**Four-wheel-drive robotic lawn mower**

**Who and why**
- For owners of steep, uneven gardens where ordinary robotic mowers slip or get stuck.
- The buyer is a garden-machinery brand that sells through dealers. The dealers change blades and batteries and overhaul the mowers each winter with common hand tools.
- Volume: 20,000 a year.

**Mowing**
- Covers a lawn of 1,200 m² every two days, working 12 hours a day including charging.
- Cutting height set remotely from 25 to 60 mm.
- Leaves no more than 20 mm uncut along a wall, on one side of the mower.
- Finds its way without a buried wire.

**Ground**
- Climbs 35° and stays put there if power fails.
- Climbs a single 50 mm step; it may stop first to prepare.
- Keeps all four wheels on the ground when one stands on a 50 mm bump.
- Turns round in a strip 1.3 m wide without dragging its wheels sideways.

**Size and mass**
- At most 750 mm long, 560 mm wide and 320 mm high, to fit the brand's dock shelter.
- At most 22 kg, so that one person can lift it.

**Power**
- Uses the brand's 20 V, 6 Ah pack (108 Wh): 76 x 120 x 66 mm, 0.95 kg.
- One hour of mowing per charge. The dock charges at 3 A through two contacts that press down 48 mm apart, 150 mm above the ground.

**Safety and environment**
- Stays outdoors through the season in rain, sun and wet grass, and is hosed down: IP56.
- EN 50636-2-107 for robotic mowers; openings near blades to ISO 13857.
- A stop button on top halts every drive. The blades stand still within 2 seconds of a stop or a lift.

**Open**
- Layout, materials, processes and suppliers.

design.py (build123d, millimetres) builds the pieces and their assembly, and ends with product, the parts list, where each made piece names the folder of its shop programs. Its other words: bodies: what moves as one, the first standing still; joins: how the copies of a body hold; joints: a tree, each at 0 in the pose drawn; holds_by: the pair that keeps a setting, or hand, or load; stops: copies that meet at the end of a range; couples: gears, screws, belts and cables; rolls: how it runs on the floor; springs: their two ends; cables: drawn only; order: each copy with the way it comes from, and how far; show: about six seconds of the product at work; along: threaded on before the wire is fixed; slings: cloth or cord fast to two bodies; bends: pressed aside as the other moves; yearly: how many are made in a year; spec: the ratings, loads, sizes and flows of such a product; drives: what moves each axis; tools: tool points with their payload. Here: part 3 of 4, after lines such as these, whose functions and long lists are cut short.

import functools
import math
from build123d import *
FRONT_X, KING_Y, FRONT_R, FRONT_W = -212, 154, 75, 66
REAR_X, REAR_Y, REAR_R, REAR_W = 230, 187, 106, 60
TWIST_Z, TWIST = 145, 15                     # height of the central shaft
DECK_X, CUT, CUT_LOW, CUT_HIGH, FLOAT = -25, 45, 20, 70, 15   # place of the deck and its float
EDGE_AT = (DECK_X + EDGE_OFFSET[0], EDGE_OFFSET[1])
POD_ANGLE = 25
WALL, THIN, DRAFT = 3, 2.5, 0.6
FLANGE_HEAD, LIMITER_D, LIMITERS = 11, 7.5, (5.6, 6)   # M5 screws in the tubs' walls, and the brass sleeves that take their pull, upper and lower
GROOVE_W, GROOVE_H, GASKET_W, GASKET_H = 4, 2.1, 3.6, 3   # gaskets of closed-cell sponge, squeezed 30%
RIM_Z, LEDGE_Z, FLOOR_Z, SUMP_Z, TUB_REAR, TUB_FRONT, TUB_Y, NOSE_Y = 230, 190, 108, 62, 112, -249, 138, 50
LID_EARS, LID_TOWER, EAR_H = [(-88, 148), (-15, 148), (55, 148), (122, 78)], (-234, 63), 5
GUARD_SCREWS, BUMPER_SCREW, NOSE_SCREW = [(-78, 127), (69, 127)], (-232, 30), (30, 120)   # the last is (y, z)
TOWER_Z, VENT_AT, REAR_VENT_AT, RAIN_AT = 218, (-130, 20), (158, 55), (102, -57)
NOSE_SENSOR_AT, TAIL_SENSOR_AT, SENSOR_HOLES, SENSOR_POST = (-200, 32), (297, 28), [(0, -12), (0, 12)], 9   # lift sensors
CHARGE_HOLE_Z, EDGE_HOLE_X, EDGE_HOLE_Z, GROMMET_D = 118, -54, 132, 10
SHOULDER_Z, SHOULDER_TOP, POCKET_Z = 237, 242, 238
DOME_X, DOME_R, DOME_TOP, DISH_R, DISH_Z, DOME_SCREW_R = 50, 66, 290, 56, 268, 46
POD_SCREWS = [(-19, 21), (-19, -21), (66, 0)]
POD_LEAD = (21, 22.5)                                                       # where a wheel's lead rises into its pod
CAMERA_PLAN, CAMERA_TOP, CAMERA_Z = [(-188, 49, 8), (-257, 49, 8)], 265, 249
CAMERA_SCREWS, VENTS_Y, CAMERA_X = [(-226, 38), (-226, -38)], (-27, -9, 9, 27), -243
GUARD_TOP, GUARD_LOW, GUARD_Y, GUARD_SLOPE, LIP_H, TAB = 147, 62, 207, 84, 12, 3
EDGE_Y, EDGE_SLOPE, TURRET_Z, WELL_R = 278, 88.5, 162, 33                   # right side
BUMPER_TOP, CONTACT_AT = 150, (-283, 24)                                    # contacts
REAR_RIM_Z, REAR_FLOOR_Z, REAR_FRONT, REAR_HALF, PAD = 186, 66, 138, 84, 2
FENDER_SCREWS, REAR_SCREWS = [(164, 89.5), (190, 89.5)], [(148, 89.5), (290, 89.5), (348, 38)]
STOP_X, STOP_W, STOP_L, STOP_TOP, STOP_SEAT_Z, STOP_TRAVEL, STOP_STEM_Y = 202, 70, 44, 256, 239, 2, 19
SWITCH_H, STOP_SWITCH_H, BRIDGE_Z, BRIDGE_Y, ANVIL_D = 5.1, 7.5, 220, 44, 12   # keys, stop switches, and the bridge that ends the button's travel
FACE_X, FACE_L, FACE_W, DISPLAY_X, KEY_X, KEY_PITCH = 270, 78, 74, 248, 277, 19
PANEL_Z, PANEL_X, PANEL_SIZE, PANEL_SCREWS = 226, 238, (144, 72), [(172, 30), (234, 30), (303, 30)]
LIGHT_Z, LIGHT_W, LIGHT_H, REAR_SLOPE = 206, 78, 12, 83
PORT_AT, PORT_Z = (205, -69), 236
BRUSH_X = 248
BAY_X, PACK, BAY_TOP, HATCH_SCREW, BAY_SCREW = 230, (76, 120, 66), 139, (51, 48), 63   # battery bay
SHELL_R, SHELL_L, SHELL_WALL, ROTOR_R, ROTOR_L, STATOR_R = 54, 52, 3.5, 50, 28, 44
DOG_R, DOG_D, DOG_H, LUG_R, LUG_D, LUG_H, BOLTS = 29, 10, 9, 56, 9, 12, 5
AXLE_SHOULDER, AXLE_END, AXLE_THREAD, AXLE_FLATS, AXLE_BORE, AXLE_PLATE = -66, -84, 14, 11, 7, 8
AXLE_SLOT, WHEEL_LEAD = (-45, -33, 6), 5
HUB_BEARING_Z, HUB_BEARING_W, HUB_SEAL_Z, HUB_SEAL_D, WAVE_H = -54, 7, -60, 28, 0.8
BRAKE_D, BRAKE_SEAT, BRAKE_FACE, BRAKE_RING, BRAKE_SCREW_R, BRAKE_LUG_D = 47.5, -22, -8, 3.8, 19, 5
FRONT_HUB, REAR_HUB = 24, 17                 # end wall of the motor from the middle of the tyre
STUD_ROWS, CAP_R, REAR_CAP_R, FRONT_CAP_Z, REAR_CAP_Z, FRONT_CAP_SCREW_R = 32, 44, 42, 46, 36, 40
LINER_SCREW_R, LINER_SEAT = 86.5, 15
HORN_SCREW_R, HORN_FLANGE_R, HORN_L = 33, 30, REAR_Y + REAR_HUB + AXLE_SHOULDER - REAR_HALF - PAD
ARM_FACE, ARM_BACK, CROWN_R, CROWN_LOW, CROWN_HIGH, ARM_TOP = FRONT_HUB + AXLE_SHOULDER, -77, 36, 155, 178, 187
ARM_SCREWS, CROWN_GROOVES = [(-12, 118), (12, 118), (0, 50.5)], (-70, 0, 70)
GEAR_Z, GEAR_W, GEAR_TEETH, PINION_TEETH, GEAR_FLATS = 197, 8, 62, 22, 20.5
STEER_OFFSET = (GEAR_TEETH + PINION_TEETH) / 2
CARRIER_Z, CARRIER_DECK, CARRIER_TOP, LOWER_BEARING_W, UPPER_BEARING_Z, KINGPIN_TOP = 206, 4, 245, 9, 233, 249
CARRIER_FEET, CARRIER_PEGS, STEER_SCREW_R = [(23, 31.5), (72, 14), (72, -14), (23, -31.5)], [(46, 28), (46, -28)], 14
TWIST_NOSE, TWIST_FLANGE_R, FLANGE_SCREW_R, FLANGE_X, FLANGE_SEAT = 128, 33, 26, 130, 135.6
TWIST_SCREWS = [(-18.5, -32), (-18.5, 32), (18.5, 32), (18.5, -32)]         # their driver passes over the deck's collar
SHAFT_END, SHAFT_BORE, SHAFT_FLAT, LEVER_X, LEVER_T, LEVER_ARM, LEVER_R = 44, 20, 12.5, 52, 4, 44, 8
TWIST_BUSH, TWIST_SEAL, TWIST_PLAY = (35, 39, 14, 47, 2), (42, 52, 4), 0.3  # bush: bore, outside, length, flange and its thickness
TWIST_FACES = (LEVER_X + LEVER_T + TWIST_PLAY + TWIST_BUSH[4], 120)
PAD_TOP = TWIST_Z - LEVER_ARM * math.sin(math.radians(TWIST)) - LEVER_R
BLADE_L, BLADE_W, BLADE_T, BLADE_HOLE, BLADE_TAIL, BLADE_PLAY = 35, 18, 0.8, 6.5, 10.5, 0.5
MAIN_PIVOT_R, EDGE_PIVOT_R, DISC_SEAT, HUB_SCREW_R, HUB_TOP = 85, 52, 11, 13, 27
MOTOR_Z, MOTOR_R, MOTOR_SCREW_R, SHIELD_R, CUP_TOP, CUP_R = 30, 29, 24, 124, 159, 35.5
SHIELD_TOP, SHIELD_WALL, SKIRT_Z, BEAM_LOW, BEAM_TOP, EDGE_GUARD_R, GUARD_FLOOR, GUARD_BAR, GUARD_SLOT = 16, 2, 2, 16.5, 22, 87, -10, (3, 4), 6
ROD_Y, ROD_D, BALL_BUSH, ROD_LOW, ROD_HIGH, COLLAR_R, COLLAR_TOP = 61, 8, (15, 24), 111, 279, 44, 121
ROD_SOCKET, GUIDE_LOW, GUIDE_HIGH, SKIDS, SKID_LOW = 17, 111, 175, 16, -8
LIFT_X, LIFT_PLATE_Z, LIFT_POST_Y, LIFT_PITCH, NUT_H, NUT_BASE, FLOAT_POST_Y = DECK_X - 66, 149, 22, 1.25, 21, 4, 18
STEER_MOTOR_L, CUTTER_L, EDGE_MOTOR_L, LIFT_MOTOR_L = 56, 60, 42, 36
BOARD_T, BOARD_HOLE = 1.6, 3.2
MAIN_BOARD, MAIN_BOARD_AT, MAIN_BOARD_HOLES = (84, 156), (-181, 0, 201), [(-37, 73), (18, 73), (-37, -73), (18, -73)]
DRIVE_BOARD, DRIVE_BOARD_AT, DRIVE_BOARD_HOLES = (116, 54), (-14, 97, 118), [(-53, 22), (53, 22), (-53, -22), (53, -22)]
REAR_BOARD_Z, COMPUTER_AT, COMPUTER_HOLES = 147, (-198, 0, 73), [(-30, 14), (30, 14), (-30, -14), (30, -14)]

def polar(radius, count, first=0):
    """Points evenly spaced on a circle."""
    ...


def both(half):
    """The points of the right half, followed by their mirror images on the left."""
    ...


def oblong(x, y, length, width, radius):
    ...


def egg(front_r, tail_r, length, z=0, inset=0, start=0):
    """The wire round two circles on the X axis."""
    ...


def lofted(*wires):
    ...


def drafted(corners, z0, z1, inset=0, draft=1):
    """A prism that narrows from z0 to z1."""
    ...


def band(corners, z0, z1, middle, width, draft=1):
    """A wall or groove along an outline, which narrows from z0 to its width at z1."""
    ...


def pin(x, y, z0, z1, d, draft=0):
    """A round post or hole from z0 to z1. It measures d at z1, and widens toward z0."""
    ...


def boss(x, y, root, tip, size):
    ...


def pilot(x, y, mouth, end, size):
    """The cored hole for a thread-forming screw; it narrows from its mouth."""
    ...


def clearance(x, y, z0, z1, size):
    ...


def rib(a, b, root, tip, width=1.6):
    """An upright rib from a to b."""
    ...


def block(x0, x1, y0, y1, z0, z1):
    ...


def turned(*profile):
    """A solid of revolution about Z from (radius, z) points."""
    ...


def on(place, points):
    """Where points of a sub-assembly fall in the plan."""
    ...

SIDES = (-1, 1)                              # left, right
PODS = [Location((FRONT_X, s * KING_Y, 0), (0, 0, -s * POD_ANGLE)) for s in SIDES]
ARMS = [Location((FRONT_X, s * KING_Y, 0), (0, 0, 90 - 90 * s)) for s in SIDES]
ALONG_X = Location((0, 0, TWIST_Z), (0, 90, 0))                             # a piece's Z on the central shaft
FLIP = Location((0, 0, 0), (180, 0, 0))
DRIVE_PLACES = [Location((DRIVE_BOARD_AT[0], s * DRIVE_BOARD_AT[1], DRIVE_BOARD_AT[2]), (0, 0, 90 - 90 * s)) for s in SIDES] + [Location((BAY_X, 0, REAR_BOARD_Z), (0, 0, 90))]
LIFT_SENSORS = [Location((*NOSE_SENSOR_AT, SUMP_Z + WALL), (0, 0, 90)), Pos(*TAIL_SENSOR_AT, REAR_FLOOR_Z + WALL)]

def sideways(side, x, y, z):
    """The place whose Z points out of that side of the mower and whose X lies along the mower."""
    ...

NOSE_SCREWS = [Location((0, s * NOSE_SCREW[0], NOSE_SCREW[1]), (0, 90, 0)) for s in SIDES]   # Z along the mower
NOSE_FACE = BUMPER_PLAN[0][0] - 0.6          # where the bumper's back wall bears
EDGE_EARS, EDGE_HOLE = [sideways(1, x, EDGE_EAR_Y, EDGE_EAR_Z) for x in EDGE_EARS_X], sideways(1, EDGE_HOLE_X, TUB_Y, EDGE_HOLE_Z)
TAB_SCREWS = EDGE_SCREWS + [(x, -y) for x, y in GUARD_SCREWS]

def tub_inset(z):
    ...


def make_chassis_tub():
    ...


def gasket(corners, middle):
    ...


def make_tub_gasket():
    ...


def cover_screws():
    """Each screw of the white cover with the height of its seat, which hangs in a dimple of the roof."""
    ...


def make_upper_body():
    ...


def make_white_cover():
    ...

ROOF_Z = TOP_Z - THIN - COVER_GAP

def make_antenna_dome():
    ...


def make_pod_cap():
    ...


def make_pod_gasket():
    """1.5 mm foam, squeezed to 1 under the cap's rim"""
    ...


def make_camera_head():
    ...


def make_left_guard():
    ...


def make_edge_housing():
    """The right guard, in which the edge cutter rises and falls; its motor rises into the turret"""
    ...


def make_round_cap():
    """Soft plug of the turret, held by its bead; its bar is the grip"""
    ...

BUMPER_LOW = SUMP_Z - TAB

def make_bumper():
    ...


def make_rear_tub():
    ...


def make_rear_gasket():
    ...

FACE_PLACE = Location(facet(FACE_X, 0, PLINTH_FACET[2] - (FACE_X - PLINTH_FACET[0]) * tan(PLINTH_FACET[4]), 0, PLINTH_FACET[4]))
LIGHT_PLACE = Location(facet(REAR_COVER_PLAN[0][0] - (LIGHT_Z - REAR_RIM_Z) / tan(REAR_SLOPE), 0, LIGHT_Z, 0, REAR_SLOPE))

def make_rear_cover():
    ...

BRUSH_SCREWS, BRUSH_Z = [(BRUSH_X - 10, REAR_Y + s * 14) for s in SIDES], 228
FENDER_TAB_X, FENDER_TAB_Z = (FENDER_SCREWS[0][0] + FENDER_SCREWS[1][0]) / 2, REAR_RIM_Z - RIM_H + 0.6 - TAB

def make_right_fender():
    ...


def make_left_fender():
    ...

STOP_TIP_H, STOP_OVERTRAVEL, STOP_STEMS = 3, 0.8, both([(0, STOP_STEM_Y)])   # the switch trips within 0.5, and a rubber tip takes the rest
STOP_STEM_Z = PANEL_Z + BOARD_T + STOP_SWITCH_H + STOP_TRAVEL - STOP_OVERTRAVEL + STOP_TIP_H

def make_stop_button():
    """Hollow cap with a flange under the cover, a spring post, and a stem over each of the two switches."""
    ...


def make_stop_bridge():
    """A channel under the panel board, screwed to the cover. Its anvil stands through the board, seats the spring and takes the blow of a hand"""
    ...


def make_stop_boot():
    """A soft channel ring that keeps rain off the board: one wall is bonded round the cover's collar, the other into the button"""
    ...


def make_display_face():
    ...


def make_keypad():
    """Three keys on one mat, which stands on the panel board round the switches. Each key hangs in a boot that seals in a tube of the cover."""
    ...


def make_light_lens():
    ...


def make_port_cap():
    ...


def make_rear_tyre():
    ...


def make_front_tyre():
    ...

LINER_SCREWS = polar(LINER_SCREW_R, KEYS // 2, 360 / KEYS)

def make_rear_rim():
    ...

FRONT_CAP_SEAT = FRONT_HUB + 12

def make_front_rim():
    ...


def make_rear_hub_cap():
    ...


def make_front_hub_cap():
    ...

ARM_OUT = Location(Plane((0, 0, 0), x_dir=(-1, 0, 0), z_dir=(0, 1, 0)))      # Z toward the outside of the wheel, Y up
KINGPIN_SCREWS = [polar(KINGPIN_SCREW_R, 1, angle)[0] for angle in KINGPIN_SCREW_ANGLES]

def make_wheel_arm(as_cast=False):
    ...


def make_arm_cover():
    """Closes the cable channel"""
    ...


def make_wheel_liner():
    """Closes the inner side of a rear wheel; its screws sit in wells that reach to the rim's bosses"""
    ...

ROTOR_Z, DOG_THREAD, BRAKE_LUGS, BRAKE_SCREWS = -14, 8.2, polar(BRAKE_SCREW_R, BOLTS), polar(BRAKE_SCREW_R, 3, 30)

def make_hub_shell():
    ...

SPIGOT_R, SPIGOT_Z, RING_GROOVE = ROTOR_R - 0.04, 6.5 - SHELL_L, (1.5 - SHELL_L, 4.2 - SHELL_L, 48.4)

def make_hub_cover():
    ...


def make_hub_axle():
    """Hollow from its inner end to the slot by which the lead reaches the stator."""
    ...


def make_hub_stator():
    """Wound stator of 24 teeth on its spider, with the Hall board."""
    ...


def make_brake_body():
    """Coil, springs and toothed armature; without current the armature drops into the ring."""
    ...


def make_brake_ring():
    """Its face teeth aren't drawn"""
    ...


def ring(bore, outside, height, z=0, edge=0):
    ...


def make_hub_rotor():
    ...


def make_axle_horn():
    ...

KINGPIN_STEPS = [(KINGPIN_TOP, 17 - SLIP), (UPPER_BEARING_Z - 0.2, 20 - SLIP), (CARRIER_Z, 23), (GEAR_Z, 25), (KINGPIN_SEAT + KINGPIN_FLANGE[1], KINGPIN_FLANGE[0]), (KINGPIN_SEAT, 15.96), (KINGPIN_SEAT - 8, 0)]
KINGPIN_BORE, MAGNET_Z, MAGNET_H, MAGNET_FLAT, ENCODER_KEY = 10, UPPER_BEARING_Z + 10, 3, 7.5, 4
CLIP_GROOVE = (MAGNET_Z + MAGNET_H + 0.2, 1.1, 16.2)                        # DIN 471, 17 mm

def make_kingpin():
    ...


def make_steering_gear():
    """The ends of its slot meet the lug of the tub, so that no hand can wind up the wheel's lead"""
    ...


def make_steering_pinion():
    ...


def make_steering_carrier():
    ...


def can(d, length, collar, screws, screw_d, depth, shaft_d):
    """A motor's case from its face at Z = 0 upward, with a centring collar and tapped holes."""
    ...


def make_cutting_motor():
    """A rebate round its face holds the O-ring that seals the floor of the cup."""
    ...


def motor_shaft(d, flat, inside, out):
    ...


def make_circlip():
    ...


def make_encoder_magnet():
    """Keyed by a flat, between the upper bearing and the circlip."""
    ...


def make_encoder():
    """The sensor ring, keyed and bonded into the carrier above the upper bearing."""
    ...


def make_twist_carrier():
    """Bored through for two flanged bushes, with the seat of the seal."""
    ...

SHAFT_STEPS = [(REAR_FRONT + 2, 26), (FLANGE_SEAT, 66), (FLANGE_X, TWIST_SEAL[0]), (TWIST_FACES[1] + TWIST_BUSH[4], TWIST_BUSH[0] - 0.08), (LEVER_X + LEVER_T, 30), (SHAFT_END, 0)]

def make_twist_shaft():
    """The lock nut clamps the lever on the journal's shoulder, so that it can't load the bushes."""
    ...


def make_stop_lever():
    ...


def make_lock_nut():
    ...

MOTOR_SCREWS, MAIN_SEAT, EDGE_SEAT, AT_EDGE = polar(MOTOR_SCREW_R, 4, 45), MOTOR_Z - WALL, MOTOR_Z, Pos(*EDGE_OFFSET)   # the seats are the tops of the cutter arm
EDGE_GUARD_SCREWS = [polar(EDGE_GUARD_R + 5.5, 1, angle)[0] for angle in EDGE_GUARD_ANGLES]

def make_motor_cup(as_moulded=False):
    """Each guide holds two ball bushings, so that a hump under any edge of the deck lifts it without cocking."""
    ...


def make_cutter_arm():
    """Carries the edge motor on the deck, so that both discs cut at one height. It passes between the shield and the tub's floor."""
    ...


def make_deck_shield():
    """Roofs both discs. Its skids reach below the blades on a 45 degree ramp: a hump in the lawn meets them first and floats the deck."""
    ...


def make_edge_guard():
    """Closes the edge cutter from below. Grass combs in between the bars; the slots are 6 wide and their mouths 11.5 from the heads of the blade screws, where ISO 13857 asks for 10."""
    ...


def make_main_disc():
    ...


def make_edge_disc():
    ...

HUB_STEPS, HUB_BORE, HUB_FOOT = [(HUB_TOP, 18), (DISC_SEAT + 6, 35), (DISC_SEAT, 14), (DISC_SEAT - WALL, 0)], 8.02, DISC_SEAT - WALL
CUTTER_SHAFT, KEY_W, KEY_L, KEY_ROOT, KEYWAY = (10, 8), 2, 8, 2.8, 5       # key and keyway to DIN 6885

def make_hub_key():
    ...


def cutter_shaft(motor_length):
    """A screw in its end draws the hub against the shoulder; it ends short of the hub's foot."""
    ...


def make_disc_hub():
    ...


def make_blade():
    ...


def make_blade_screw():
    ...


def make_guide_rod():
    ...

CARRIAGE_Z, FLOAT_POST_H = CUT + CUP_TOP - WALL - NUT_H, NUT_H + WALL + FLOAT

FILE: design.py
LIFT_STOP_Z = CARRIAGE_Z + CUT_HIGH - CUT + FLOAT_POST_H + 3.8


def make_lift_nut(as_moulded=False):
    """The cup rests on the nut; the post keeps the nut from turning, carries the relief spring and ends the float."""
    with BuildPart() as nut:
        add([lofted(egg(8.5, 8, FLOAT_POST_Y, 0), egg(8.5, 8, FLOAT_POST_Y, NUT_BASE, 0.1)).moved(Rot(0, 0, 90)), pin(0, 0, 1, NUT_H, 14, DRAFT), pin(0, FLOAT_POST_Y, 1, FLOAT_POST_H, 7.8, DRAFT)])
        add([pin(0, 0, NUT_H, 0, 6, DRAFT) if as_moulded else pin(0, 0, 0, NUT_H, 8), pilot(0, FLOAT_POST_Y, FLOAT_POST_H, FLOAT_POST_H - 16, 3.5), pin(0, FLOAT_POST_Y, 0, FLOAT_POST_H - 18, 3, 0.5)], mode=Mode.SUBTRACT)
    return nut.part


LIFT_PLATE, LIFT_MOTOR_SCREWS = (28, 2 * LIFT_POST_Y + 14, 2), [(8.5, 0), (-8.5, 0)]


def make_lift_plate():
    with BuildPart() as plate:
        with BuildSketch():
            RectangleRounded(*LIFT_PLATE[:2], 5)
            Circle(4.55, mode=Mode.SUBTRACT)
            with Locations(*LIFT_MOTOR_SCREWS):
                Circle(1.7, mode=Mode.SUBTRACT)
            with Locations(*both([(0, LIFT_POST_Y)])):
                Circle(2.3, mode=Mode.SUBTRACT)
        extrude(amount=LIFT_PLATE[2])
    return plate.part


def make_lift_screw():
    with BuildPart() as screw:
        add([pin(0, 0, -20, 4, 4), pin(0, 0, 4, 83, 8)])
    return screw.part


def make_home_sensor():
    with BuildPart() as sensor:
        add([block(-5, 5, -4.5, 12, 0, 2), block(-5, 5, 6, 12, 2, 9)])
        add(clearance(0, 0, 0, 2, 4.2), mode=Mode.SUBTRACT)
    return sensor.part


def make_bellows():
    low, high, folds = FLOOR_Z + WALL, CUT + CUP_TOP - WALL, 7
    rise = (high - 14 - COLLAR_TOP) / (2 * folds)
    inner = [(COLLAR_R - 0.2, low), (COLLAR_R - 0.2, COLLAR_TOP), *((47.5 if k % 2 else 40, COLLAR_TOP + k * rise) for k in range(1, 2 * folds + 1)), (CUP_R - 0.4, high - 10), (CUP_R - 0.3, high)]
    with BuildPart() as bellows:
        add(turned(*inner, *((r + 1.6, z) for r, z in reversed(inner))))
        add([ring(2 * COLLAR_R + 2, 2 * COLLAR_R + 5, 5, low + 2), ring(2 * CUP_R + 2, 2 * CUP_R + 5, 5, high - 7)])   # spring clamps
    return bellows.part


# ---- Battery and electrics
HATCH_PLAN, HATCH_SEAL, HATCH_T, SOCKET_X = oblong(0, 0, 114, 144, 10), oblong(0, 0, 88, 132, 9), 4.4, -33
HATCH_SCREWS = [(s * HATCH_SCREW[0], t * HATCH_SCREW[1]) for s in SIDES for t in SIDES]
PACK_Z, SOCKET_SCREWS, SOCKET_H = REAR_FLOOR_Z + 2.5, both([(SOCKET_X - 1, 20)]), 7


def make_battery_hatch():
    with BuildPart() as hatch:
        add(drafted(HATCH_PLAN, 0, -HATCH_T, draft=1.5))
        add([band(HATCH_SEAL, 0, -GROOVE_H, 0, GROOVE_W), drafted(oblong(0, 0, 78, 122, 5), -HATCH_T, -2.8, draft=20)]
            + [clearance(x, y, -HATCH_T, 0, 4.2) for x, y in HATCH_SCREWS] + [pin(x, y, -HATCH_T, -WALL, 9, 2) for x, y in HATCH_SCREWS], mode=Mode.SUBTRACT)
        add([rib((x, -56), (x, 56), -1, PACK_Z - REAR_FLOOR_Z) for x in (-28, 0, 28)])
    return hatch.part


def make_hatch_gasket():
    return gasket(HATCH_SEAL, 0)


def make_battery_bay():
    floor, plan = REAR_FLOOR_Z + WALL, oblong(0, 0, PACK[0] + 2, PACK[1] + 2, 6)
    posts = [(*p, REAR_BOARD_Z) for p in on(Rot(0, 0, 90), DRIVE_BOARD_HOLES)] + [(*p, BAY_TOP + SOCKET_H) for p in SOCKET_SCREWS]
    with BuildPart() as bay:
        add([drafted(plan, floor, BAY_TOP, -THIN, DRAFT), drafted(oblong(0, 0, 2 * BAY_SCREW + 12, 22, 6), floor, floor + WALL)])
        add([boss(s * BAY_SCREW, 0, floor + 1, floor + 16, 4.2) for s in SIDES] + [boss(x, y, BAY_TOP - 1, z, 2.9) for x, y, z in posts])
        add([drafted(plan, floor, BAY_TOP - THIN, 0, DRAFT), drafted(oblong(SOCKET_X + 2, 0, 10, 26, 1), BAY_TOP - 4, BAY_TOP + 1, draft=0)]
            + [pilot(s * BAY_SCREW, 0, floor, floor + 14, 4.2) for s in SIDES] + [pilot(x, y, z, z - 8.3, 2.9) for x, y, z in posts], mode=Mode.SUBTRACT)
    return bay.part


def make_battery():
    with BuildPart() as pack:
        Box(*PACK, align=(Align.CENTER, Align.CENTER, Align.MIN))
        fillet(pack.edges().filter_by(Axis.Z), 6)
        chamfer(pack.edges().group_by(Axis.Z)[-1], 1.5)
        add([block(s * 14 - 9, s * 14 + 9, -18, 18, 0, 10) for s in SIDES], mode=Mode.SUBTRACT)   # finger holds
        add([block(SOCKET_X + 1.4, SOCKET_X + 2.6, y - w / 2 - 0.5, y + w / 2 + 0.5, PACK[2] - 11, PACK[2]) for y, w in BLADES_Y], mode=Mode.SUBTRACT)
    return pack.part


BLADES_Y = ((-8, 5), (7, 7), (-1, 2))         # place and width of plus, minus and thermistor; they lie at one end, so that the pack fits one way only


def make_battery_socket():
    screws = on(Pos(-SOCKET_X - 2, 0), SOCKET_SCREWS)
    with BuildPart() as socket:
        add([block(-7, 6, -15, 15, 0, SOCKET_H), block(-7, 1, -24, 24, SOCKET_H, SOCKET_H + 2), drafted(oblong(0, 0, 9.8, 25.8, 1), 0, -THIN, draft=0)])
        add([clearance(x, y, SOCKET_H, SOCKET_H + 2, 2.9) for x, y in screws], mode=Mode.SUBTRACT)
    return socket.part


def battery_blade(y, width):
    with BuildPart() as blade:
        add(block(-0.6, 0.6, y - width / 2, y + width / 2, -15, -THIN))
    return blade.part


BATTERY_PAD = (40, 90, 3)


def make_battery_pad():
    """3 mm foam, squeezed to 2 by the pack."""
    with BuildPart() as pad:
        with BuildSketch():
            RectangleRounded(*BATTERY_PAD[:2], 5)
        extrude(amount=BATTERY_PAD[2])
    return pad.part


def board(size, holes):
    with BuildPart() as pcb:
        with BuildSketch():
            RectangleRounded(*size, 2)
            with Locations(*holes):
                Circle(BOARD_HOLE / 2, mode=Mode.SUBTRACT)
        extrude(amount=BOARD_T)
    return pcb.part


PANEL_HOLES = [(x - PANEL_X, y) for x, y in both(PANEL_SCREWS)]


def make_main_board():
    return board(MAIN_BOARD, MAIN_BOARD_HOLES)


def make_drive_board():
    return board(DRIVE_BOARD, DRIVE_BOARD_HOLES)


PANEL_WINDOW = (STOP_X - PANEL_X, 0, ANVIL_D + 2)   # for the anvil of the stop bridge


def make_panel_board():
    with BuildPart() as pcb:
        add(board(PANEL_SIZE, PANEL_HOLES))
        add(pin(*PANEL_WINDOW[:2], 0, BOARD_T, PANEL_WINDOW[2]), mode=Mode.SUBTRACT)
    return pcb.part


def make_computer():
    with BuildPart() as computer:
        add([board((70, 38), COMPUTER_HOLES), block(-24, 24, -18, 18, BOARD_T, 8)] + [block(-24, 24, y - 1, y + 1, 8, 22) for y in range(-16, 17, 8)])
    return computer.part


CAMERA_HOLES, ANTENNA_HOLES = both([(CAMERA_X + 7, 20)]), polar(26, 2, 90)


def make_stereo_camera():
    with BuildPart() as camera:
        add(block(CAMERA_X - 7, CAMERA_X + 12, -41, 41, POCKET_Z, CAMERA_Z + 7))
        add([pin(0, y, 0, 3, 11).moved(Location((CAMERA_X - 7, 0, CAMERA_Z), (0, -90, 0))) for y in (-29, 29)])
        add([pin(x, y, POCKET_Z, POCKET_Z + 7, 3) for x, y in CAMERA_HOLES], mode=Mode.SUBTRACT)
    return camera.part


def make_antenna():
    with BuildPart() as antenna:
        add([pin(0, 0, 0, 8, 70), block(-20, 20, -20, 20, 8, 14)])
        add([pin(x, y, 0, 7, 3) for x, y in ANTENNA_HOLES], mode=Mode.SUBTRACT)
    return antenna.part


def slab(length, width, radius, z0, z1):
    with BuildPart() as part:
        with BuildSketch(Plane.XY.offset(z0)):
            RectangleRounded(length, width, radius)
        extrude(amount=z1 - z0)
    return part.part


def make_rain_sensor():
    with BuildPart() as sensor:
        add([block(-4, 4, -7, 7, -WALL - 6, -WALL)] + [pin(0, s * 3.5, -WALL, 2, 2.9) for s in SIDES])
    return sensor.part


def make_lift_sensor():
    """A radar that looks down through the plastic floor; one is in the nose and one in the tail. Only an echo from the lawn's own distance lets the cutters run, so dirt or a broken lead stops them."""
    with BuildPart() as sensor:
        add([board((16, 32), SENSOR_HOLES).moved(Pos(0, 0, SENSOR_POST)), pin(0, 0, SENSOR_POST, 0.5, 13, 5), block(-3, 3, -4, 4, SENSOR_POST, SENSOR_POST + 7)])
    return sensor.part


def make_usb_socket():
    with BuildPart() as socket:
        add([slab(36, 19, 4, -2, 0), block(-8, 8, -4, 4, -14, -2)])
        add(block(-6.3, 6.3, -2.6, 2.6, -9, 0), mode=Mode.SUBTRACT)
    return socket.part


CONTACT_T, CONTACT_W, CONTACT_TAIL, CONTACT_BEND, CONTACT_DROP = 0.8, 12, -8, 9, 18


def make_charging_contact():
    """A strip on the bumper; its leg passes inside and takes the lead's receptacle."""
    with BuildPart() as contact:
        with BuildSketch(Plane.XZ) as section:
            Polygon((CONTACT_TAIL, 0), (CONTACT_BEND + CONTACT_T, 0), (CONTACT_BEND + CONTACT_T, -CONTACT_DROP), (CONTACT_BEND + 2 * CONTACT_T, -CONTACT_DROP),
                    (CONTACT_BEND + 2 * CONTACT_T, CONTACT_T), (CONTACT_TAIL, CONTACT_T), align=None)
            fillet([v for v in section.vertices() if v.X > 0 and v.Y > 0.1], 2 * CONTACT_T)
            fillet([v for v in section.vertices() if 0 < v.X < CONTACT_BEND + 1 and abs(v.Y) < 0.1], CONTACT_T)
        extrude(amount=CONTACT_W / 2, both=True)
        add(clearance(0, 0, 0, CONTACT_T, 2.9), mode=Mode.SUBTRACT)
    return contact.part


def make_brush():
    """Strip brush that sweeps a rear tyre."""
    with BuildPart() as brush:
        add([block(-14, 4, -20, 20, -2, 0), block(-4, 4, -20, 20, -6, -2)] + [pin(0, y, -6, 2 * REAR_R - BRUSH_Z - 3, 2.4, 1) for y in range(-18, 19, 4)])
        add([clearance(x - BRUSH_X, y - REAR_Y, -2, 0, 2.9) for x, y in BRUSH_SCREWS], mode=Mode.SUBTRACT)
    return brush.part


# ---- Standard parts
def pan_screw(d, length, head, height, pointed):
    tip = [(0.1 * d, -length), (d / 2, 0.8 * d - length)] if pointed else [(0.38 * d, -length), (d / 2, 0.12 * d - length)]
    with BuildPart() as screw:
        add(turned((0, -length), *tip, (d / 2, 0), (head / 2, 0), (head / 2, 0.5 * height), (0.31 * head, height), (0, height)))
        with BuildSketch(Plane.XY.offset(height)):
            Rectangle(d, 0.22 * d)
            Rectangle(0.22 * d, d)
        extrude(amount=-0.55 * height, mode=Mode.SUBTRACT)
    return screw.part


def tapping(d, length):
    return pan_screw(d, length, 1.9 * d, 0.83 * d, True)


def countersunk_screw(d, length, key):
    with BuildPart() as screw:
        add(turned((0, -length), (0.4 * d, -length), (d / 2, 0.1 * d - length), (d / 2, -0.62 * d), (1.12 * d, 0), (0, 0)))
        with BuildSketch():
            RegularPolygon(key / 2, 6, major_radius=False)
        extrude(amount=-0.4 * d, mode=Mode.SUBTRACT)
    return screw.part


def hex_nut(thread, across, height):
    with BuildPart() as nut:
        with BuildSketch():
            RegularPolygon(across / 2, 6, major_radius=False)
            Circle(thread / 2, mode=Mode.SUBTRACT)
        extrude(amount=height)
    return nut.part


def flange_screw(length):
    """M5 button head with a flange, which spreads its load on a moulded wall."""
    with BuildPart() as screw:
        add(turned((0, -length), (1.9, -length), (2.5, 0.6 - length), (2.5, 0), (FLANGE_HEAD / 2, 0), (FLANGE_HEAD / 2, 1), (4.5, 1.2), (2.6, 3.2), (0, 3.2)))
        with BuildSketch(Plane.XY.offset(3.2)):
            RegularPolygon(1.5, 6, major_radius=False)
        extrude(amount=-2.2, mode=Mode.SUBTRACT)
    return screw.part


def bearing(bore, outside, width):
    """Inner and outer ring. The row of balls is one bead on the inner ring, which runs in the outer's groove"""
    pitch, ball = bore + 0.34 * (outside - bore), width / 5
    with BuildPart() as inner:
        add(ring(bore, pitch - 0.02 * (outside - bore), width, edge=0.3))
        with Locations((0, 0, width / 2)):
            Torus(pitch / 2, ball)
    with BuildPart() as outer:
        add(ring(pitch + 0.02 * (outside - bore), outside, width, edge=0.3))
        with Locations((0, 0, width / 2)):
            Torus(pitch / 2, ball + 0.1, mode=Mode.SUBTRACT)
    return inner.part, outer.part


def lip_seal(bore, outside, width):
    with BuildPart() as seal:
        add(turned((outside / 2, 0), (outside / 2, width), (outside / 2 - 1.2, width), (outside / 2 - 1.2, 1.2), (bore / 2 + 1.6, 1.2), (bore / 2 + 1.2, width - 1), (bore / 2, width - 1.6), (bore / 2 + 0.6, 0)))
    return seal.part


def o_ring(bore, cord):
    with BuildPart() as seal:
        Torus((bore + cord) / 2, cord / 2)
    return seal.part

def bush(bore, d, length, flange, height):
    """A push-in part with its flange above Z = 0."""
    with BuildPart() as part:
        add(turned((bore / 2, -length), (d / 2, -length), (d / 2, 0), (flange / 2, 0), (flange / 2, height), (bore / 2, height)))
    return part.part


def grommet(hole, height, *ways):
    """A rubber plug whose lip catches behind the wall, with a way (y, d) for each lead that it grips."""
    r = hole / 2 + 0.5
    with BuildPart() as part:
        add(turned((0, height), (r + 2, height), (r + 2, 0), (r, 0), (r, -WALL), (r + 0.4, -WALL), (r - 0.6, -WALL - 1.8), (0, -WALL - 1.8)))
        for y, d in ways:
            add(pin(0, y, height, -WALL - 2, d), mode=Mode.SUBTRACT)
    return part.part


def make_slot_liner():
    """Lines the slot by which a hub motor's lead leaves its axle."""
    low, high, width = AXLE_SLOT
    with BuildPart() as liner:
        with BuildSketch(Plane.XZ.offset(-4)):
            with Locations((0, (low + high) / 2)):
                SlotOverall(high - low + 0.2, width + 0.2, rotation=90)
                SlotOverall(high - low - 0.9, width - 0.9, rotation=90, mode=Mode.SUBTRACT)
        extrude(amount=-7)
    return liner.part


# ---- Where the copies stand. Wheels: 1 front left, 2 front right, 3 rear left, 4 rear right
HERE = Location((0, 0, 0))
TYRES = [sideways(s, FRONT_X, KING_Y, FRONT_R) * Rot(0, 0, s * 17) for s in SIDES] + [sideways(s, REAR_X, REAR_Y, REAR_R) * Rot(0, 0, -s * 51) for s in SIDES]
HUBS = [tyre * Pos(0, 0, face) for tyre, face in zip(TYRES, (FRONT_HUB, FRONT_HUB, REAR_HUB, REAR_HUB))]
AXLES = [sideways(s, x, y, z) * Rot(0, 0, 90 + 90 * s) for x, y, z in ((FRONT_X, KING_Y + FRONT_HUB, FRONT_R), (REAR_X, REAR_Y + REAR_HUB, REAR_R)) for s in SIDES]
HORNS = [sideways(s, REAR_X, REAR_HALF + PAD, REAR_R) for s in SIDES]
PINIONS = [pod * Pos(STEER_OFFSET, 0) for pod in PODS]
MESHED = [place * Rot(0, 0, (180 - s * POD_ANGLE * GEAR_TEETH) / PINION_TEETH) for s, place in zip(SIDES, PINIONS)]
DECK, EDGE, NUT = Pos(DECK_X, 0, CUT), Pos(*EDGE_AT, CUT), Pos(LIFT_X, 0, CARRIAGE_Z)
BLADES = [place * Rot(0, 0, 360 * k / count) * Pos(r, 0) for place, r, count in ((DECK, MAIN_PIVOT_R, 4), (EDGE, EDGE_PIVOT_R, 3)) for k in range(count)]
SHAFT = ALONG_X * Rot(0, 0, 180)
PANEL = Pos(PANEL_X, 0, PANEL_Z)
RELIEF_SPRING, STOP_SPRING = (0.8, 11.8, NUT_H - NUT_BASE), (0.8, 10, STOP_TOP - THIN - PANEL_Z - BOARD_T)   # wire, outside, fitted length
MAIN_PLUGS = {"battery": (33, 0), "rear drive": (33, -19), "left drive": (33, -39), "right drive": (33, 41), "panel": (33, 20), "lift": (33, -57), "home": (33, 57),
              "steering left": (-8, -71), "steering right": (-8, 71), "encoder left": (-25, -71), "encoder right": (-25, 71),
              "charge": (-35, 0), "computer": (-35, 20), "antenna": (-35, -20), "rain": (-35, -40), "nose": (-35, 36)}
DRIVE_PLUGS = {"supply": (0, 20), "a": (-38, 20), "b": (36, 20)}
PANEL_PLUGS = {"bus": (-60, 0), "light": (64, 0), "usb": (-14, -30), "tail": (50, 30), "pack": (-52, 28)}


def down(points, z, place=HERE):
    """Screws that point down."""
    return [place * Pos(x, y, z) for x, y in points]


def up(points, z, place=HERE):
    """Screws that point up."""
    return [place * Pos(x, y, z) * FLIP for x, y in points]


def rear_wall(z):
    """How far the inner face of the rear tub's front and sides lies inside its outline, under a screw head at z."""
    return WALL + 1.2 * (REAR_RIM_Z - z + FLANGE_HEAD / 2) / (REAR_RIM_Z - REAR_FLOOR_Z - 7.5)


def limiters(upper):
    """The upper or the lower sleeves, each from the outer face of its wall inward: two in the chassis tub, six in the rear tub."""
    seats = ([ALONG_X * Pos(x, y, TUB_REAR + PAD) * FLIP for x, y in TWIST_SCREWS] + [ALONG_X * Pos(x, y, FLANGE_SEAT) for x, y in polar(FLANGE_SCREW_R, 4, 45)]
             + [horn * Pos(x, y) * FLIP for horn in HORNS for x, y in polar(HORN_SCREW_R, 4, 45)])
    return [seat for k, seat in enumerate(seats) if (seat.position.Z > (TWIST_Z if k < 8 else REAR_R)) == upper]


if __name__ == "__main__":
    def each(piece, places):
        return [place * piece for place in places]

    screw_29, screw_35, screw_42 = tapping(2.9, 9.5), tapping(3.5, 13), tapping(4.2, 16)
    m3x6, m3x8 = (pan_screw(3, length, 5.6, 2.4, False) for length in (6, 8))
    m4x8, m4x10, m4x12, m4x16 = (pan_screw(4, length, 8, 3.1, False) for length in (8, 10, 12, 16))
    b6001, b6003, b6804, b6904 = bearing(12, 28, 8), bearing(17, 35, 10), bearing(20, 32, HUB_BEARING_W), bearing(20, 37, LOWER_BEARING_W)
    hub_screws = polar(HUB_SCREW_R, 3, 60)
    assembly = Compound(children=[
        HERE * make_chassis_tub(),  # Chassis tub-1
        Pos(0, 0, RIM_Z - GROOVE_H) * make_tub_gasket(),  # Tub gasket-1
        HERE * make_upper_body(),  # Upper body-1
        *each(screw_42, up(both(LID_EARS), RIM_Z - EAR_H + 1)),  # Lid screw
        *each(screw_42, up(both([LID_TOWER]), TOWER_Z - WALL)),  # Tower screw
        HERE * make_white_cover(),  # White cover-1
        *each(screw_35, [Pos(x, y, z - WALL) * FLIP for x, y, z in cover_screws()]),  # Cover screw
        Pos(DOME_X, 0, 0) * make_antenna_dome(),  # Antenna dome-1
        Pos(DOME_X, 0, ROOF_Z + 0.75) * o_ring(120, 2),  # Dome O-ring-1
        *each(screw_35, up(polar(DOME_SCREW_R, 3), DISH_Z - WALL, Pos(DOME_X, 0))),  # Dome screw
        Pos(DOME_X, 0, DISH_Z) * make_antenna(),  # Antenna-1
        *each(m3x8, up(ANTENNA_HOLES, DISH_Z - WALL, Pos(DOME_X, 0)) + up(CAMERA_HOLES, POCKET_Z - WALL)),  # Sensor screw
        Pos(*RAIN_AT, ROOF_Z) * make_rain_sensor(),  # Rain sensor-1
        HERE * make_camera_head(),  # Camera head-1
        HERE * make_stereo_camera(),  # Stereo camera-1
        Location((CAMERA_PLAN[1][0], 0, CAMERA_Z), (0, -90, 0)) * slab(16.7, 81.7, 4, -1.5, 0),  # Camera glass-1
        *each(screw_35, up(CAMERA_SCREWS, POCKET_Z - WALL)),  # Head screw
        *each(make_pod_cap(), PODS),  # Pod cap
        *each(make_pod_gasket(), [pod * Pos(0, 0, POCKET_Z) for pod in PODS]),  # Pod gasket
        *each(screw_35, [p for pod in PODS for p in up(POD_SCREWS, POCKET_Z - WALL, pod)]),  # Pod screw
        HERE * make_left_guard(),  # Left guard-1
        HERE * make_edge_housing(),  # Edge housing-1
        Pos(*EDGE_AT, TURRET_Z) * make_round_cap(),  # Round cap-1
        HERE * make_bumper(),  # Bumper-1
        *each(screw_42, up(TAB_SCREWS, FLOOR_Z - TAB) + up(both([BUMPER_SCREW]), BUMPER_LOW)),  # Guard screw
        *each(tapping(4.2, 13), [place * Pos(0, 0, TAB) for place in EDGE_EARS]),  # Ear screw
        *each(tapping(4.2, 13), [place * Pos(0, 0, NOSE_FACE - WALL - 0.08) * FLIP for place in NOSE_SCREWS]),  # Nose screw
        *each(make_charging_contact(), down(both([CONTACT_AT]), BUMPER_TOP)),  # Charging contact
        *each(screw_29, down(both([CONTACT_AT]), BUMPER_TOP + CONTACT_T)),  # Contact screw
        Location((TUB_FRONT + WALL + tub_inset(CHARGE_HOLE_Z), 0, CHARGE_HOLE_Z), (0, 90, 0)) * grommet(GROMMET_D, 1.5, (-1.6, 2), (1.6, 2)),  # Charge grommet-1
        *each(grommet(GROMMET_D, 1.5, (0, 4)), [EDGE_HOLE * Pos(0, 0, -WALL - tub_inset(EDGE_HOLE_Z)) * FLIP, Pos(-205, 0, POCKET_Z)]),  # Grommet
        *each(grommet(6, 3), [Pos(*VENT_AT, FLOOR_Z + WALL), Pos(*REAR_VENT_AT, REAR_FLOOR_Z + WALL)]),  # Vent
        *each(make_lift_sensor(), LIFT_SENSORS),  # Lift sensor
        *each(screw_29, [p for place in LIFT_SENSORS for p in down(SENSOR_HOLES, SENSOR_POST + BOARD_T, place)]),  # Lift sensor screw
        Pos(*MAIN_BOARD_AT) * make_main_board(),  # Main board-1
        *each(make_drive_board(), DRIVE_PLACES),  # Drive board
        Pos(*COMPUTER_AT) * make_computer(),  # Vision computer-1
        *each(screw_29, down(MAIN_BOARD_HOLES, BOARD_T, Pos(*MAIN_BOARD_AT)) + down(COMPUTER_HOLES, BOARD_T, Pos(*COMPUTER_AT))
              + [p for place in DRIVE_PLACES for p in down(DRIVE_BOARD_HOLES, BOARD_T, place)] + up(PANEL_HOLES, 0, PANEL)),  # Board screw

        *each(make_hub_shell(), HUBS),  # Hub shell
        *each(make_hub_rotor(), HUBS),  # Hub rotor
        *each(make_hub_cover(), HUBS),  # Hub cover
        *each(o_ring(96, 2), [hub * Pos(0, 0, sum(RING_GROOVE[:2]) / 2) for hub in HUBS]),  # Hub O-ring
        *each(m4x10, [p for hub in HUBS for p in up(polar(LUG_R, BOLTS), -SHELL_L - SHELL_WALL, hub)]),  # Hub cover screw
        *each(b6001[0], [axle * Pos(0, 0, -SHELL_WALL) for axle in AXLES]),  # Outboard bearing inner
        *each(b6001[1], [hub * Pos(0, 0, -SHELL_WALL) for hub in HUBS]),  # Outboard bearing outer
        *each(ring(12.1, 16, WAVE_H), [axle * Pos(0, 0, -SHELL_WALL - WAVE_H) for axle in AXLES]),  # Hub wave washer
        *each(b6804[0], [axle * Pos(0, 0, HUB_BEARING_Z) for axle in AXLES]),  # Inboard bearing inner
        *each(b6804[1], [hub * Pos(0, 0, HUB_BEARING_Z) for hub in HUBS]),  # Inboard bearing outer
        *each(lip_seal(20, HUB_SEAL_D, 4), [hub * Pos(0, 0, HUB_SEAL_Z) for hub in HUBS]),  # Hub seal
        *each(make_hub_axle(), AXLES),  # Hub axle
        *each(make_hub_stator(), AXLES),  # Hub stator
        *each(make_brake_body(), AXLES),  # Brake body
        *each(m3x8, [p for axle in AXLES for p in up(BRAKE_SCREWS, BRAKE_SEAT - 4, axle)]),  # Brake screw
        *each(make_brake_ring(), HUBS),  # Brake ring
        *each(hex_nut(AXLE_THREAD, 21, 7), [axle * Pos(0, 0, AXLE_SHOULDER - AXLE_PLATE - 7) for axle in AXLES]),  # Axle nut
        *each(bush(WHEEL_LEAD, AXLE_BORE + 0.6, 6, 9.5, 1), [axle * Pos(0, 0, AXLE_END) * FLIP for axle in AXLES]),  # Lead seal
        *each(make_slot_liner(), AXLES),  # Slot liner
        *each(make_front_rim(), TYRES[:2]),  # Front rim
        *each(make_front_tyre(), TYRES[:2]),  # Front tyre
        *each(make_front_hub_cap(), TYRES[:2]),  # Front hub cap
        *each(m4x10, [p for hub in HUBS[:2] for p in down(polar(DOG_R, BOLTS), DOG_H + WALL, hub)]),  # Front wheel screw
        *each(screw_29, [p for tyre in TYRES[:2] for p in down(polar(FRONT_CAP_SCREW_R, BOLTS, 36), FRONT_CAP_SEAT + 2, tyre)]),  # Hub cap screw
        *each(make_rear_rim(), TYRES[2:]),  # Rear rim
        *each(make_rear_tyre(), TYRES[2:]),  # Rear tyre
        *each(make_rear_hub_cap(), TYRES[2:]),  # Rear hub cap
        *each(make_wheel_liner(), TYRES[2:]),  # Wheel liner
        *each(screw_29, [p for tyre in TYRES[2:] for p in up(LINER_SCREWS, LINER_SEAT - 2, tyre)]),  # Liner screw
        *each(m4x12, [p for hub in HUBS[2:] for p in down(polar(DOG_R, BOLTS), DOG_H + WALL + 2, hub)]),  # Rear wheel screw

        *each(make_wheel_arm(), ARMS),  # Wheel arm
        *each(make_arm_cover(), [arm * ARM_OUT * Pos(0, 0, ARM_BACK) for arm in ARMS]),  # Arm cover
        *each(screw_35, [p for arm in ARMS for p in up(ARM_SCREWS, ARM_BACK - 2, arm * ARM_OUT)]),  # Arm screw
        *each(make_kingpin(), ARMS),  # Kingpin
        *each(countersunk_screw(5, 12, 3), [p for arm in ARMS for p in down(KINGPIN_SCREWS, KINGPIN_STEPS[4][0], arm)]),  # Kingpin screw
        *each(bush(WHEEL_LEAD, KINGPIN_BORE + 0.8, 6, 12, 1), [arm * Pos(0, 0, KINGPIN_STEPS[-1][0]) * FLIP for arm in ARMS]),  # Kingpin plug
        *each(bush(7, KINGPIN_BORE + 0.4, 6, 12, 1), [arm * Pos(0, 0, KINGPIN_TOP) for arm in ARMS]),  # Kingpin bush
        *each(lip_seal(25, 35, 5), [pod * Pos(0, 0, LEDGE_Z) for pod in PODS]),  # Kingpin seal
        *each(make_steering_gear(), [arm * Pos(0, 0, GEAR_Z) for arm in ARMS]),  # Steering gear
        *each(make_steering_carrier(), PODS),  # Steering carrier
        *each(b6904[0], [arm * Pos(0, 0, CARRIER_Z) for arm in ARMS]),  # Lower bearing inner
        *each(b6904[1], [pod * Pos(0, 0, CARRIER_Z) for pod in PODS]),  # Lower bearing outer
        *each(b6003[0], [arm * Pos(0, 0, UPPER_BEARING_Z) for arm in ARMS]),  # Kingpin bearing inner
        *each(b6003[1], [pod * Pos(0, 0, UPPER_BEARING_Z) for pod in PODS]),  # Kingpin bearing outer
        *each(make_circlip(), [arm * Pos(0, 0, CLIP_GROOVE[0]) for arm in ARMS]),  # Kingpin circlip
        *each(make_encoder_magnet(), [arm * Pos(0, 0, MAGNET_Z) for arm in ARMS]),  # Encoder magnet
        *each(make_encoder(), PODS),  # Encoder sensor
        *each(can(36, STEER_MOTOR_L, 16, polar(STEER_SCREW_R, 3), 3, 6, 8), [p * Pos(0, 0, CARRIER_Z + CARRIER_DECK) for p in PINIONS]),  # Steering motor
        *each(motor_shaft(8, 3, 20, CARRIER_Z + CARRIER_DECK - GEAR_Z), [p * Pos(0, 0, CARRIER_Z + CARRIER_DECK) for p in MESHED]),  # Steering motor shaft
        *each(make_steering_pinion(), [p * Pos(0, 0, GEAR_Z) for p in MESHED]),  # Steering pinion
        *each(countersunk_screw(3, 8, 2), [p for place in PINIONS for p in up(polar(STEER_SCREW_R, 3), CARRIER_Z, place)]),  # Steering motor screw
        *each(screw_42, [p for pod in PODS for p in down(CARRIER_FEET, CARRIER_Z + CARRIER_DECK, pod)]),  # Carrier screw

        Pos(LIFT_X, 0, LIFT_PLATE_Z) * make_lift_plate(),  # Lift plate-1
        Pos(LIFT_X, 0, LIFT_PLATE_Z) * FLIP * can(25, LIFT_MOTOR_L, 9, LIFT_MOTOR_SCREWS, 3, 5.5, 4),  # Lift motor-1
        Pos(LIFT_X, 0, LIFT_PLATE_Z) * make_lift_screw(),  # Lift screw-1
        *each(m3x6, down(LIFT_MOTOR_SCREWS, LIFT_PLATE_Z + LIFT_PLATE[2], Pos(LIFT_X, 0))),  # Lift motor screw
        Pos(LIFT_X, -LIFT_POST_Y, LIFT_PLATE_Z + LIFT_PLATE[2]) * make_home_sensor(),  # Home sensor-1
        *each(screw_42, [Pos(LIFT_X, s * LIFT_POST_Y, LIFT_PLATE_Z + LIFT_PLATE[2] + 1 - s) for s in SIDES]),  # Lift plate screw
        NUT * make_lift_nut(),  # Lift nut-1
        NUT * Pos(0, FLOAT_POST_Y, NUT_BASE) * ring(RELIEF_SPRING[1] - 2 * RELIEF_SPRING[0], *RELIEF_SPRING[1:]),  # Relief spring-1
        NUT * Pos(0, FLOAT_POST_Y, FLOAT_POST_H) * ring(3.7, 11, 0.8),  # Float washer-1
        NUT * Pos(0, FLOAT_POST_Y, FLOAT_POST_H + 0.8) * screw_35,  # Float screw-1
        *each(make_guide_rod(), down(both([(DECK_X, ROD_Y)]), ROD_LOW)),  # Guide rod
        Pos(DECK_X, 0, 0) * make_bellows(),  # Bellows-1
        DECK * make_motor_cup(),  # Motor cup-1
        *each(ring(ROD_D + 0.02, *BALL_BUSH, edge=0.3), [DECK * Pos(0, s * ROD_Y, z) for z in (GUIDE_LOW, GUIDE_HIGH - BALL_BUSH[1]) for s in SIDES]),  # Ball bushing
        DECK * make_cutter_arm(),  # Cutter arm-1
        DECK * Pos(0, 0, MOTOR_Z + 0.75) * o_ring(2 * MOTOR_R - 4, 2),  # Motor O-ring-1
        DECK * make_deck_shield(),  # Deck shield-1
        DECK * Pos(0, 0, MOTOR_Z) * make_cutting_motor(),  # Cutting motor-1
        EDGE * Pos(0, 0, MOTOR_Z) * can(2 * MOTOR_R, EDGE_MOTOR_L, 22, MOTOR_SCREWS, 4, 9, CUTTER_SHAFT[0]),  # Edge motor-1
        DECK * cutter_shaft(CUTTER_L),  # Cutting motor shaft-1
        EDGE * cutter_shaft(EDGE_MOTOR_L),  # Edge motor shaft-1
        *each(m4x16, up(MOTOR_SCREWS, MAIN_SEAT - WALL - SHIELD_WALL, DECK)),  # Cutting motor screw
        *each(m4x12, up(MOTOR_SCREWS, EDGE_SEAT - WALL - SHIELD_WALL, EDGE)),  # Edge motor screw
        *each(m4x10, up(hub_screws, HUB_FOOT, DECK) + up(hub_screws, HUB_FOOT, EDGE)),  # Cutter screw
        *each(make_disc_hub(), [DECK, EDGE]),  # Disc hub
        *each(make_hub_key(), [DECK, EDGE]),  # Hub key
        *each(ring(4.3, 12, 1, HUB_FOOT - 1), [DECK, EDGE]),  # Hub washer
        *each(m4x8, [place * Pos(0, 0, HUB_FOOT - 1) * FLIP for place in (DECK, EDGE)]),  # Hub end screw
        EDGE * make_edge_guard(),  # Edge guard-1
        *each(screw_35, up(EDGE_GUARD_SCREWS, SKIRT_Z - TAB, EDGE)),  # Edge guard screw
        DECK * make_main_disc(),  # Main disc-1
        EDGE * make_edge_disc(),  # Edge disc-1
        *each(ring(4, 5, 6, -6), [blade * Pos(0, 0, BLADE_T + BLADE_PLAY) * FLIP for blade in BLADES]),  # Blade insert
        *each(make_blade(), BLADES),  # Blade
        *each(make_blade_screw(), [blade * Pos(0, 0, BLADE_T + BLADE_PLAY) * FLIP for blade in BLADES]),  # Blade screw

        ALONG_X * make_twist_carrier(),  # Twist carrier-1
        ALONG_X * Pos(0, 0, TUB_REAR + PAD - 0.75) * o_ring(56, 2),  # Carrier O-ring-1
        *each(flange_screw(14), [ALONG_X * Pos(x, y, TUB_REAR - WALL - tub_inset(TWIST_Z - x - FLANGE_HEAD / 2)) * FLIP for x, y in TWIST_SCREWS]
              + [Location((REAR_X + x, s * (REAR_HALF - rear_wall(REAR_R + z)), REAR_R + z), (s * 90, 0, 0)) for s in SIDES for x, z in polar(HORN_SCREW_R, 4, 45)]),  # Wall screw
        *each(ring(5.3, LIMITER_D, LIMITERS[0]), limiters(True)),  # Upper limiter
        *each(ring(5.3, LIMITER_D, LIMITERS[1]), limiters(False)),  # Lower limiter
        *each(bush(*TWIST_BUSH), [ALONG_X * Pos(0, 0, TWIST_FACES[0]) * FLIP, ALONG_X * Pos(0, 0, TWIST_FACES[1])]),  # Twist bush
        ALONG_X * Pos(0, 0, TWIST_NOSE) * FLIP * lip_seal(*TWIST_SEAL),  # Twist seal-1
        SHAFT * make_twist_shaft(),  # Twist shaft-1
        *each(bush(SHAFT_BORE - 2.4, SHAFT_BORE + 0.4, 6, 24, 1), [SHAFT * Pos(0, 0, SHAFT_END) * FLIP, SHAFT * Pos(0, 0, SHAFT_STEPS[0][0])]),  # Shaft bush
        SHAFT * Pos(0, 0, LEVER_X) * make_stop_lever(),  # Stop lever-1
        SHAFT * Pos(0, 0, LEVER_X - 7) * make_lock_nut(),  # Lock nut-1
        *each(bush(0, 5.2, 7, 10, 4), down(both([(LEVER_X + LEVER_T / 2, LEVER_ARM * math.cos(math.radians(TWIST)))]), PAD_TOP - 4)),  # Stop pad
        ALONG_X * Pos(0, 0, FLANGE_SEAT + 0.75) * o_ring(32, 2),  # Flange O-ring-1
        *each(flange_screw(12), [ALONG_X * Pos(x, y, REAR_FRONT + rear_wall(TWIST_Z - x)) for x, y in polar(FLANGE_SCREW_R, 4, 45)]),  # Flange screw

        HERE * make_rear_tub(),  # Rear tub-1
        *each(make_axle_horn(), HORNS),  # Axle horn
        *each(o_ring(48, 2), [horn * Pos(0, 0, -0.75) for horn in HORNS]),  # Horn O-ring
        Pos(BAY_X, 0, 0) * make_battery_bay(),  # Battery bay-1
        Pos(BAY_X + SOCKET_X + 2, 0, BAY_TOP) * make_battery_socket(),  # Battery socket-1
        Pos(BAY_X + SOCKET_X + 2, 0, BAY_TOP) * battery_blade(*BLADES_Y[0]),  # Plus blade-1
        Pos(BAY_X + SOCKET_X + 2, 0, BAY_TOP) * battery_blade(*BLADES_Y[1]),  # Minus blade-1
        Pos(BAY_X + SOCKET_X + 2, 0, BAY_TOP) * battery_blade(*BLADES_Y[2]),  # Thermistor blade-1
        *each(screw_29, down(SOCKET_SCREWS, BAY_TOP + SOCKET_H + 2, Pos(BAY_X, 0))),  # Socket screw
        Pos(BAY_X + 8, 0, BAY_TOP - THIN - BATTERY_PAD[2]) * make_battery_pad(),  # Battery pad-1
        Pos(BAY_X, 0, PACK_Z) * make_battery(),  # Battery-1
        Pos(BAY_X, 0, REAR_FLOOR_Z) * make_battery_hatch(),  # Battery hatch-1
        Pos(BAY_X, 0, REAR_FLOOR_Z - GROOVE_H) * make_hatch_gasket(),  # Hatch gasket-1
        *each(screw_42, up(HATCH_SCREWS, REAR_FLOOR_Z - WALL, Pos(BAY_X, 0))),  # Hatch screw
        *each(screw_42, up([(BAY_X + s * BAY_SCREW, 0) for s in SIDES], REAR_FLOOR_Z)),  # Bay screw
        Pos(0, 0, REAR_RIM_Z - GROOVE_H) * make_rear_gasket(),  # Rear gasket-1
        HERE * make_rear_cover(),  # Rear cover-1
        *each(screw_42, up(both(REAR_SCREWS), FENDER_TAB_Z + TAB)),  # Rear cover screw
        *each(screw_42, up(both(FENDER_SCREWS), FENDER_TAB_Z)),  # Fender screw
        HERE * make_left_fender(),  # Left fender-1
        HERE * make_right_fender(),  # Right fender-1
        *each(make_brush(), [Pos(BRUSH_X, s * REAR_Y, BRUSH_Z) for s in SIDES]),  # Wheel brush
        *each(screw_29, up(both(BRUSH_SCREWS), BRUSH_Z - 2)),  # Brush screw
        Pos(STOP_X, 0, 0) * make_stop_button(),  # Stop button-1
        *each(bush(0, 2.3, 4, 4, STOP_TIP_H), up(STOP_STEMS, STOP_STEM_Z, Pos(STOP_X, 0))),  # Stop tip
        Pos(STOP_X, 0, 0) * make_stop_boot(),  # Stop boot-1
        Pos(STOP_X, 0, PANEL_Z + BOARD_T) * ring(STOP_SPRING[1] - 2 * STOP_SPRING[0], *STOP_SPRING[1:]),  # Stop spring-1
        PANEL * make_panel_board(),  # Panel board-1
        Pos(STOP_X, 0, 0) * make_stop_bridge(),  # Stop bridge-1
        *each(screw_42, up(both([(STOP_X, BRIDGE_Y)]), BRIDGE_Z - WALL)),  # Bridge screw
        Pos(KEY_X, 0, 0) * make_keypad(),  # Keypad-1
        FACE_PLACE * make_display_face(),  # Display face-1
        LIGHT_PLACE * make_light_lens(),  # Light lens-1
        LIGHT_PLACE * slab(5, LIGHT_W - 8, 0.5, -4, -1),  # Light bar-1
        Pos(*PORT_AT, PORT_Z - WALL) * make_usb_socket(),  # USB socket-1
        Pos(*PORT_AT, PORT_Z) * make_port_cap(),  # Port cap-1
    ])


# ---- The product
def n(name, *numbers):
    return [f"{name}-{k}" for k in numbers]


def batch(name, k, count):
    """The k-th set of so many copies."""
    return n(name, *range((k - 1) * count + 1, k * count + 1))


def made(name, material, finish, **more):
    return {name: {"folder": name.lower().replace(" ", "_"), "material": material, "finish": finish, **more}}


def bought(what, *names, **more):
    return {name: {"bought": what, **more} for name in names}


def holes(d, pitch, points, z0, z1):
    return [{"male": False, "d": d, "pitch": pitch, "from": [x, y, z0], "to": [x, y, z1]} for x, y in points]


def stud(d, pitch, z0, z1):
    return [{"male": True, "d": d, "pitch": pitch, "from": [0, 0, z0], "to": [0, 0, z1]}]


def self_sealing(what, d, pitch, length, grams, *names):
    """A screw whose hole leads into a dry room. The O-ring that it carries under its head isn't drawn"""
    return bought(f"self-sealing {what}, O-ring under the head", *names, material="stainless steel 304", finish="stainless steel", grams=grams, threads=stud(d, pitch, 0, -length))


def rubber(what, grams, *names):
    return bought(what, *names, material="rubber EPDM", finish="black rubber", grams=grams)


def put(copies, way=None, travel=40, **more):
    return {"put": copies if isinstance(copies, list) else [copies], **({"from": list(way), "travel": travel} if way else {}), **more}


def group(name, *steps):
    return {"group": name, "steps": list(steps)}


def hinge(name, base, moves, place, axis, **more):
    return {"name": name, "type": "hinge", "on": base, "moves": moves, "at": list(place.position), "axis": list(axis), **more}

def lead(d, *stretches):
    """A cable through (body, place, points) stretches; a point is x, y, z, with a direction after it where that matters."""
    stations = [(body, place, point) for body, place, points in stretches for point in points]
    at = [(place * Pos(*point[:3])).position for _, place, point in stations]
    def way(k):
        _, place, point = stations[k]
        if len(point) > 3:
            return ((place * Pos(*point[3:])).position - place.position).normalized()
        return ((at[k] - at[k - 1]).normalized() + (at[k + 1] - at[k]).normalized()).normalized()
    return {"d": d, "finish": "black rubber", "through": [[body, [round(v, 1) for v in at[k]], [round(v, 2) for v in way(k)]] for k, (body, _, _) in enumerate(stations)]}


UP, DOWN, FORE, AFT = (0, 0, 1), (0, 0, -1), (-1, 0, 0), (1, 0, 0)
WHEELS, STEERS, OUT = ("front left wheel", "front right wheel", "rear left wheel", "rear right wheel"), ("left steering", "right steering"), [(0, s, 0) for s in SIDES * 2]
IN = [(0, -s, 0) for s in SIDES * 2]
GREY, BLACK, RED, CAST, ZINC = "#3a3c3e plastic", "#232425 plastic", "#d8232f plastic", "#2b2c2e paint", "zinc steel"
HUB_MOTOR = "frameless outer-rotor brushless motor 88 x 26, 20 V 40 W, 1.4 N m/A, with Hall sensors"
STEER_MOTOR = "flat brushless gear motor 36 x 56 with built-in driver, 20 V 10 W, two planetary stages 46:1, 1.6 N m, 47 rpm"
BRAKE = "spring-applied tooth brake 47.5 x 18.5, 6 N m, released by 18 V 4 W"
LIFT_MOTOR = "lead screw gear motor 25 mm, 20 V 4 W, 190 rpm, M8 x 80, with pulse counter"
CUTTER, EDGE_CUTTER = "sealed brushless motor 58 mm, 20 V 100 W, 2700 rpm", "sealed brushless motor 58 mm, 20 V 30 W, 3000 rpm"
BEARING_6001 = "ball bearing 6001-2RS, 12 x 28 x 8"
ENCODER, PACK_SOCKET = "absolute magnetic ring encoder, bore 17 with a flat, 5 V, output 3.3 V", "keyed battery socket 30 A with two power blades and one for the thermistor"


def from_main(plug):
    return ("main", Pos(*MAIN_BOARD_AT), [(*MAIN_PLUGS[plug], BOARD_T, *UP)])


def from_drive(board_number, plug, way=UP):
    return ("rear" if board_number == 2 else "main", DRIVE_PLACES[board_number], [(*DRIVE_PLUGS[plug], BOARD_T, *way)])


def into_hub(k):
    return (STEERS[k] if k < 2 else "rear", AXLES[k], [(0, 0, AXLE_END + 2, *UP), (0, 0, -51.5, *UP), (0, 14.5, -37, 0, 1, 0), (0, 24, -37, 0, 1, 0)])


def front_wheel_lead(k, plug, approach):
    x, y, v = POD_LEAD[0], -SIDES[k] * POD_LEAD[1], -SIDES[k]
    return lead(WHEEL_LEAD, from_drive(0, plug), ("main", HERE, approach),
                ("main", PODS[k], [(x + 3, y + v * 34, 220), (x, y + v * 15, 220, 0, -v, 0), (x, y, 235, *UP), (x, y, 248, *UP), (x / 2, y / 2, 263.4, -x, -y, 0)]),
                (STEERS[k], ARMS[k], [(0, 0, 248, *DOWN), (0, 0, 177, *DOWN), (0, -15, 162, 0, -1, 0), (0, -56, 162, 0, -1, 0), (0, -72, 146, *DOWN), (0, -72, FRONT_R + 15, *DOWN)]), into_hub(k))


def through_shaft(y, z, approach):
    return [("main", HERE, [*approach, (28, y + math.copysign(21, y), TWIST_Z + z, 0, -math.copysign(1, y), 0)]), ("rear", HERE, [(49, y, TWIST_Z + z, *AFT), (140, y, TWIST_Z + z, *AFT)])]


def bearing_rings(name, k):
    return [f"{name} bearing outer-{k}", f"{name} bearing inner-{k}"]
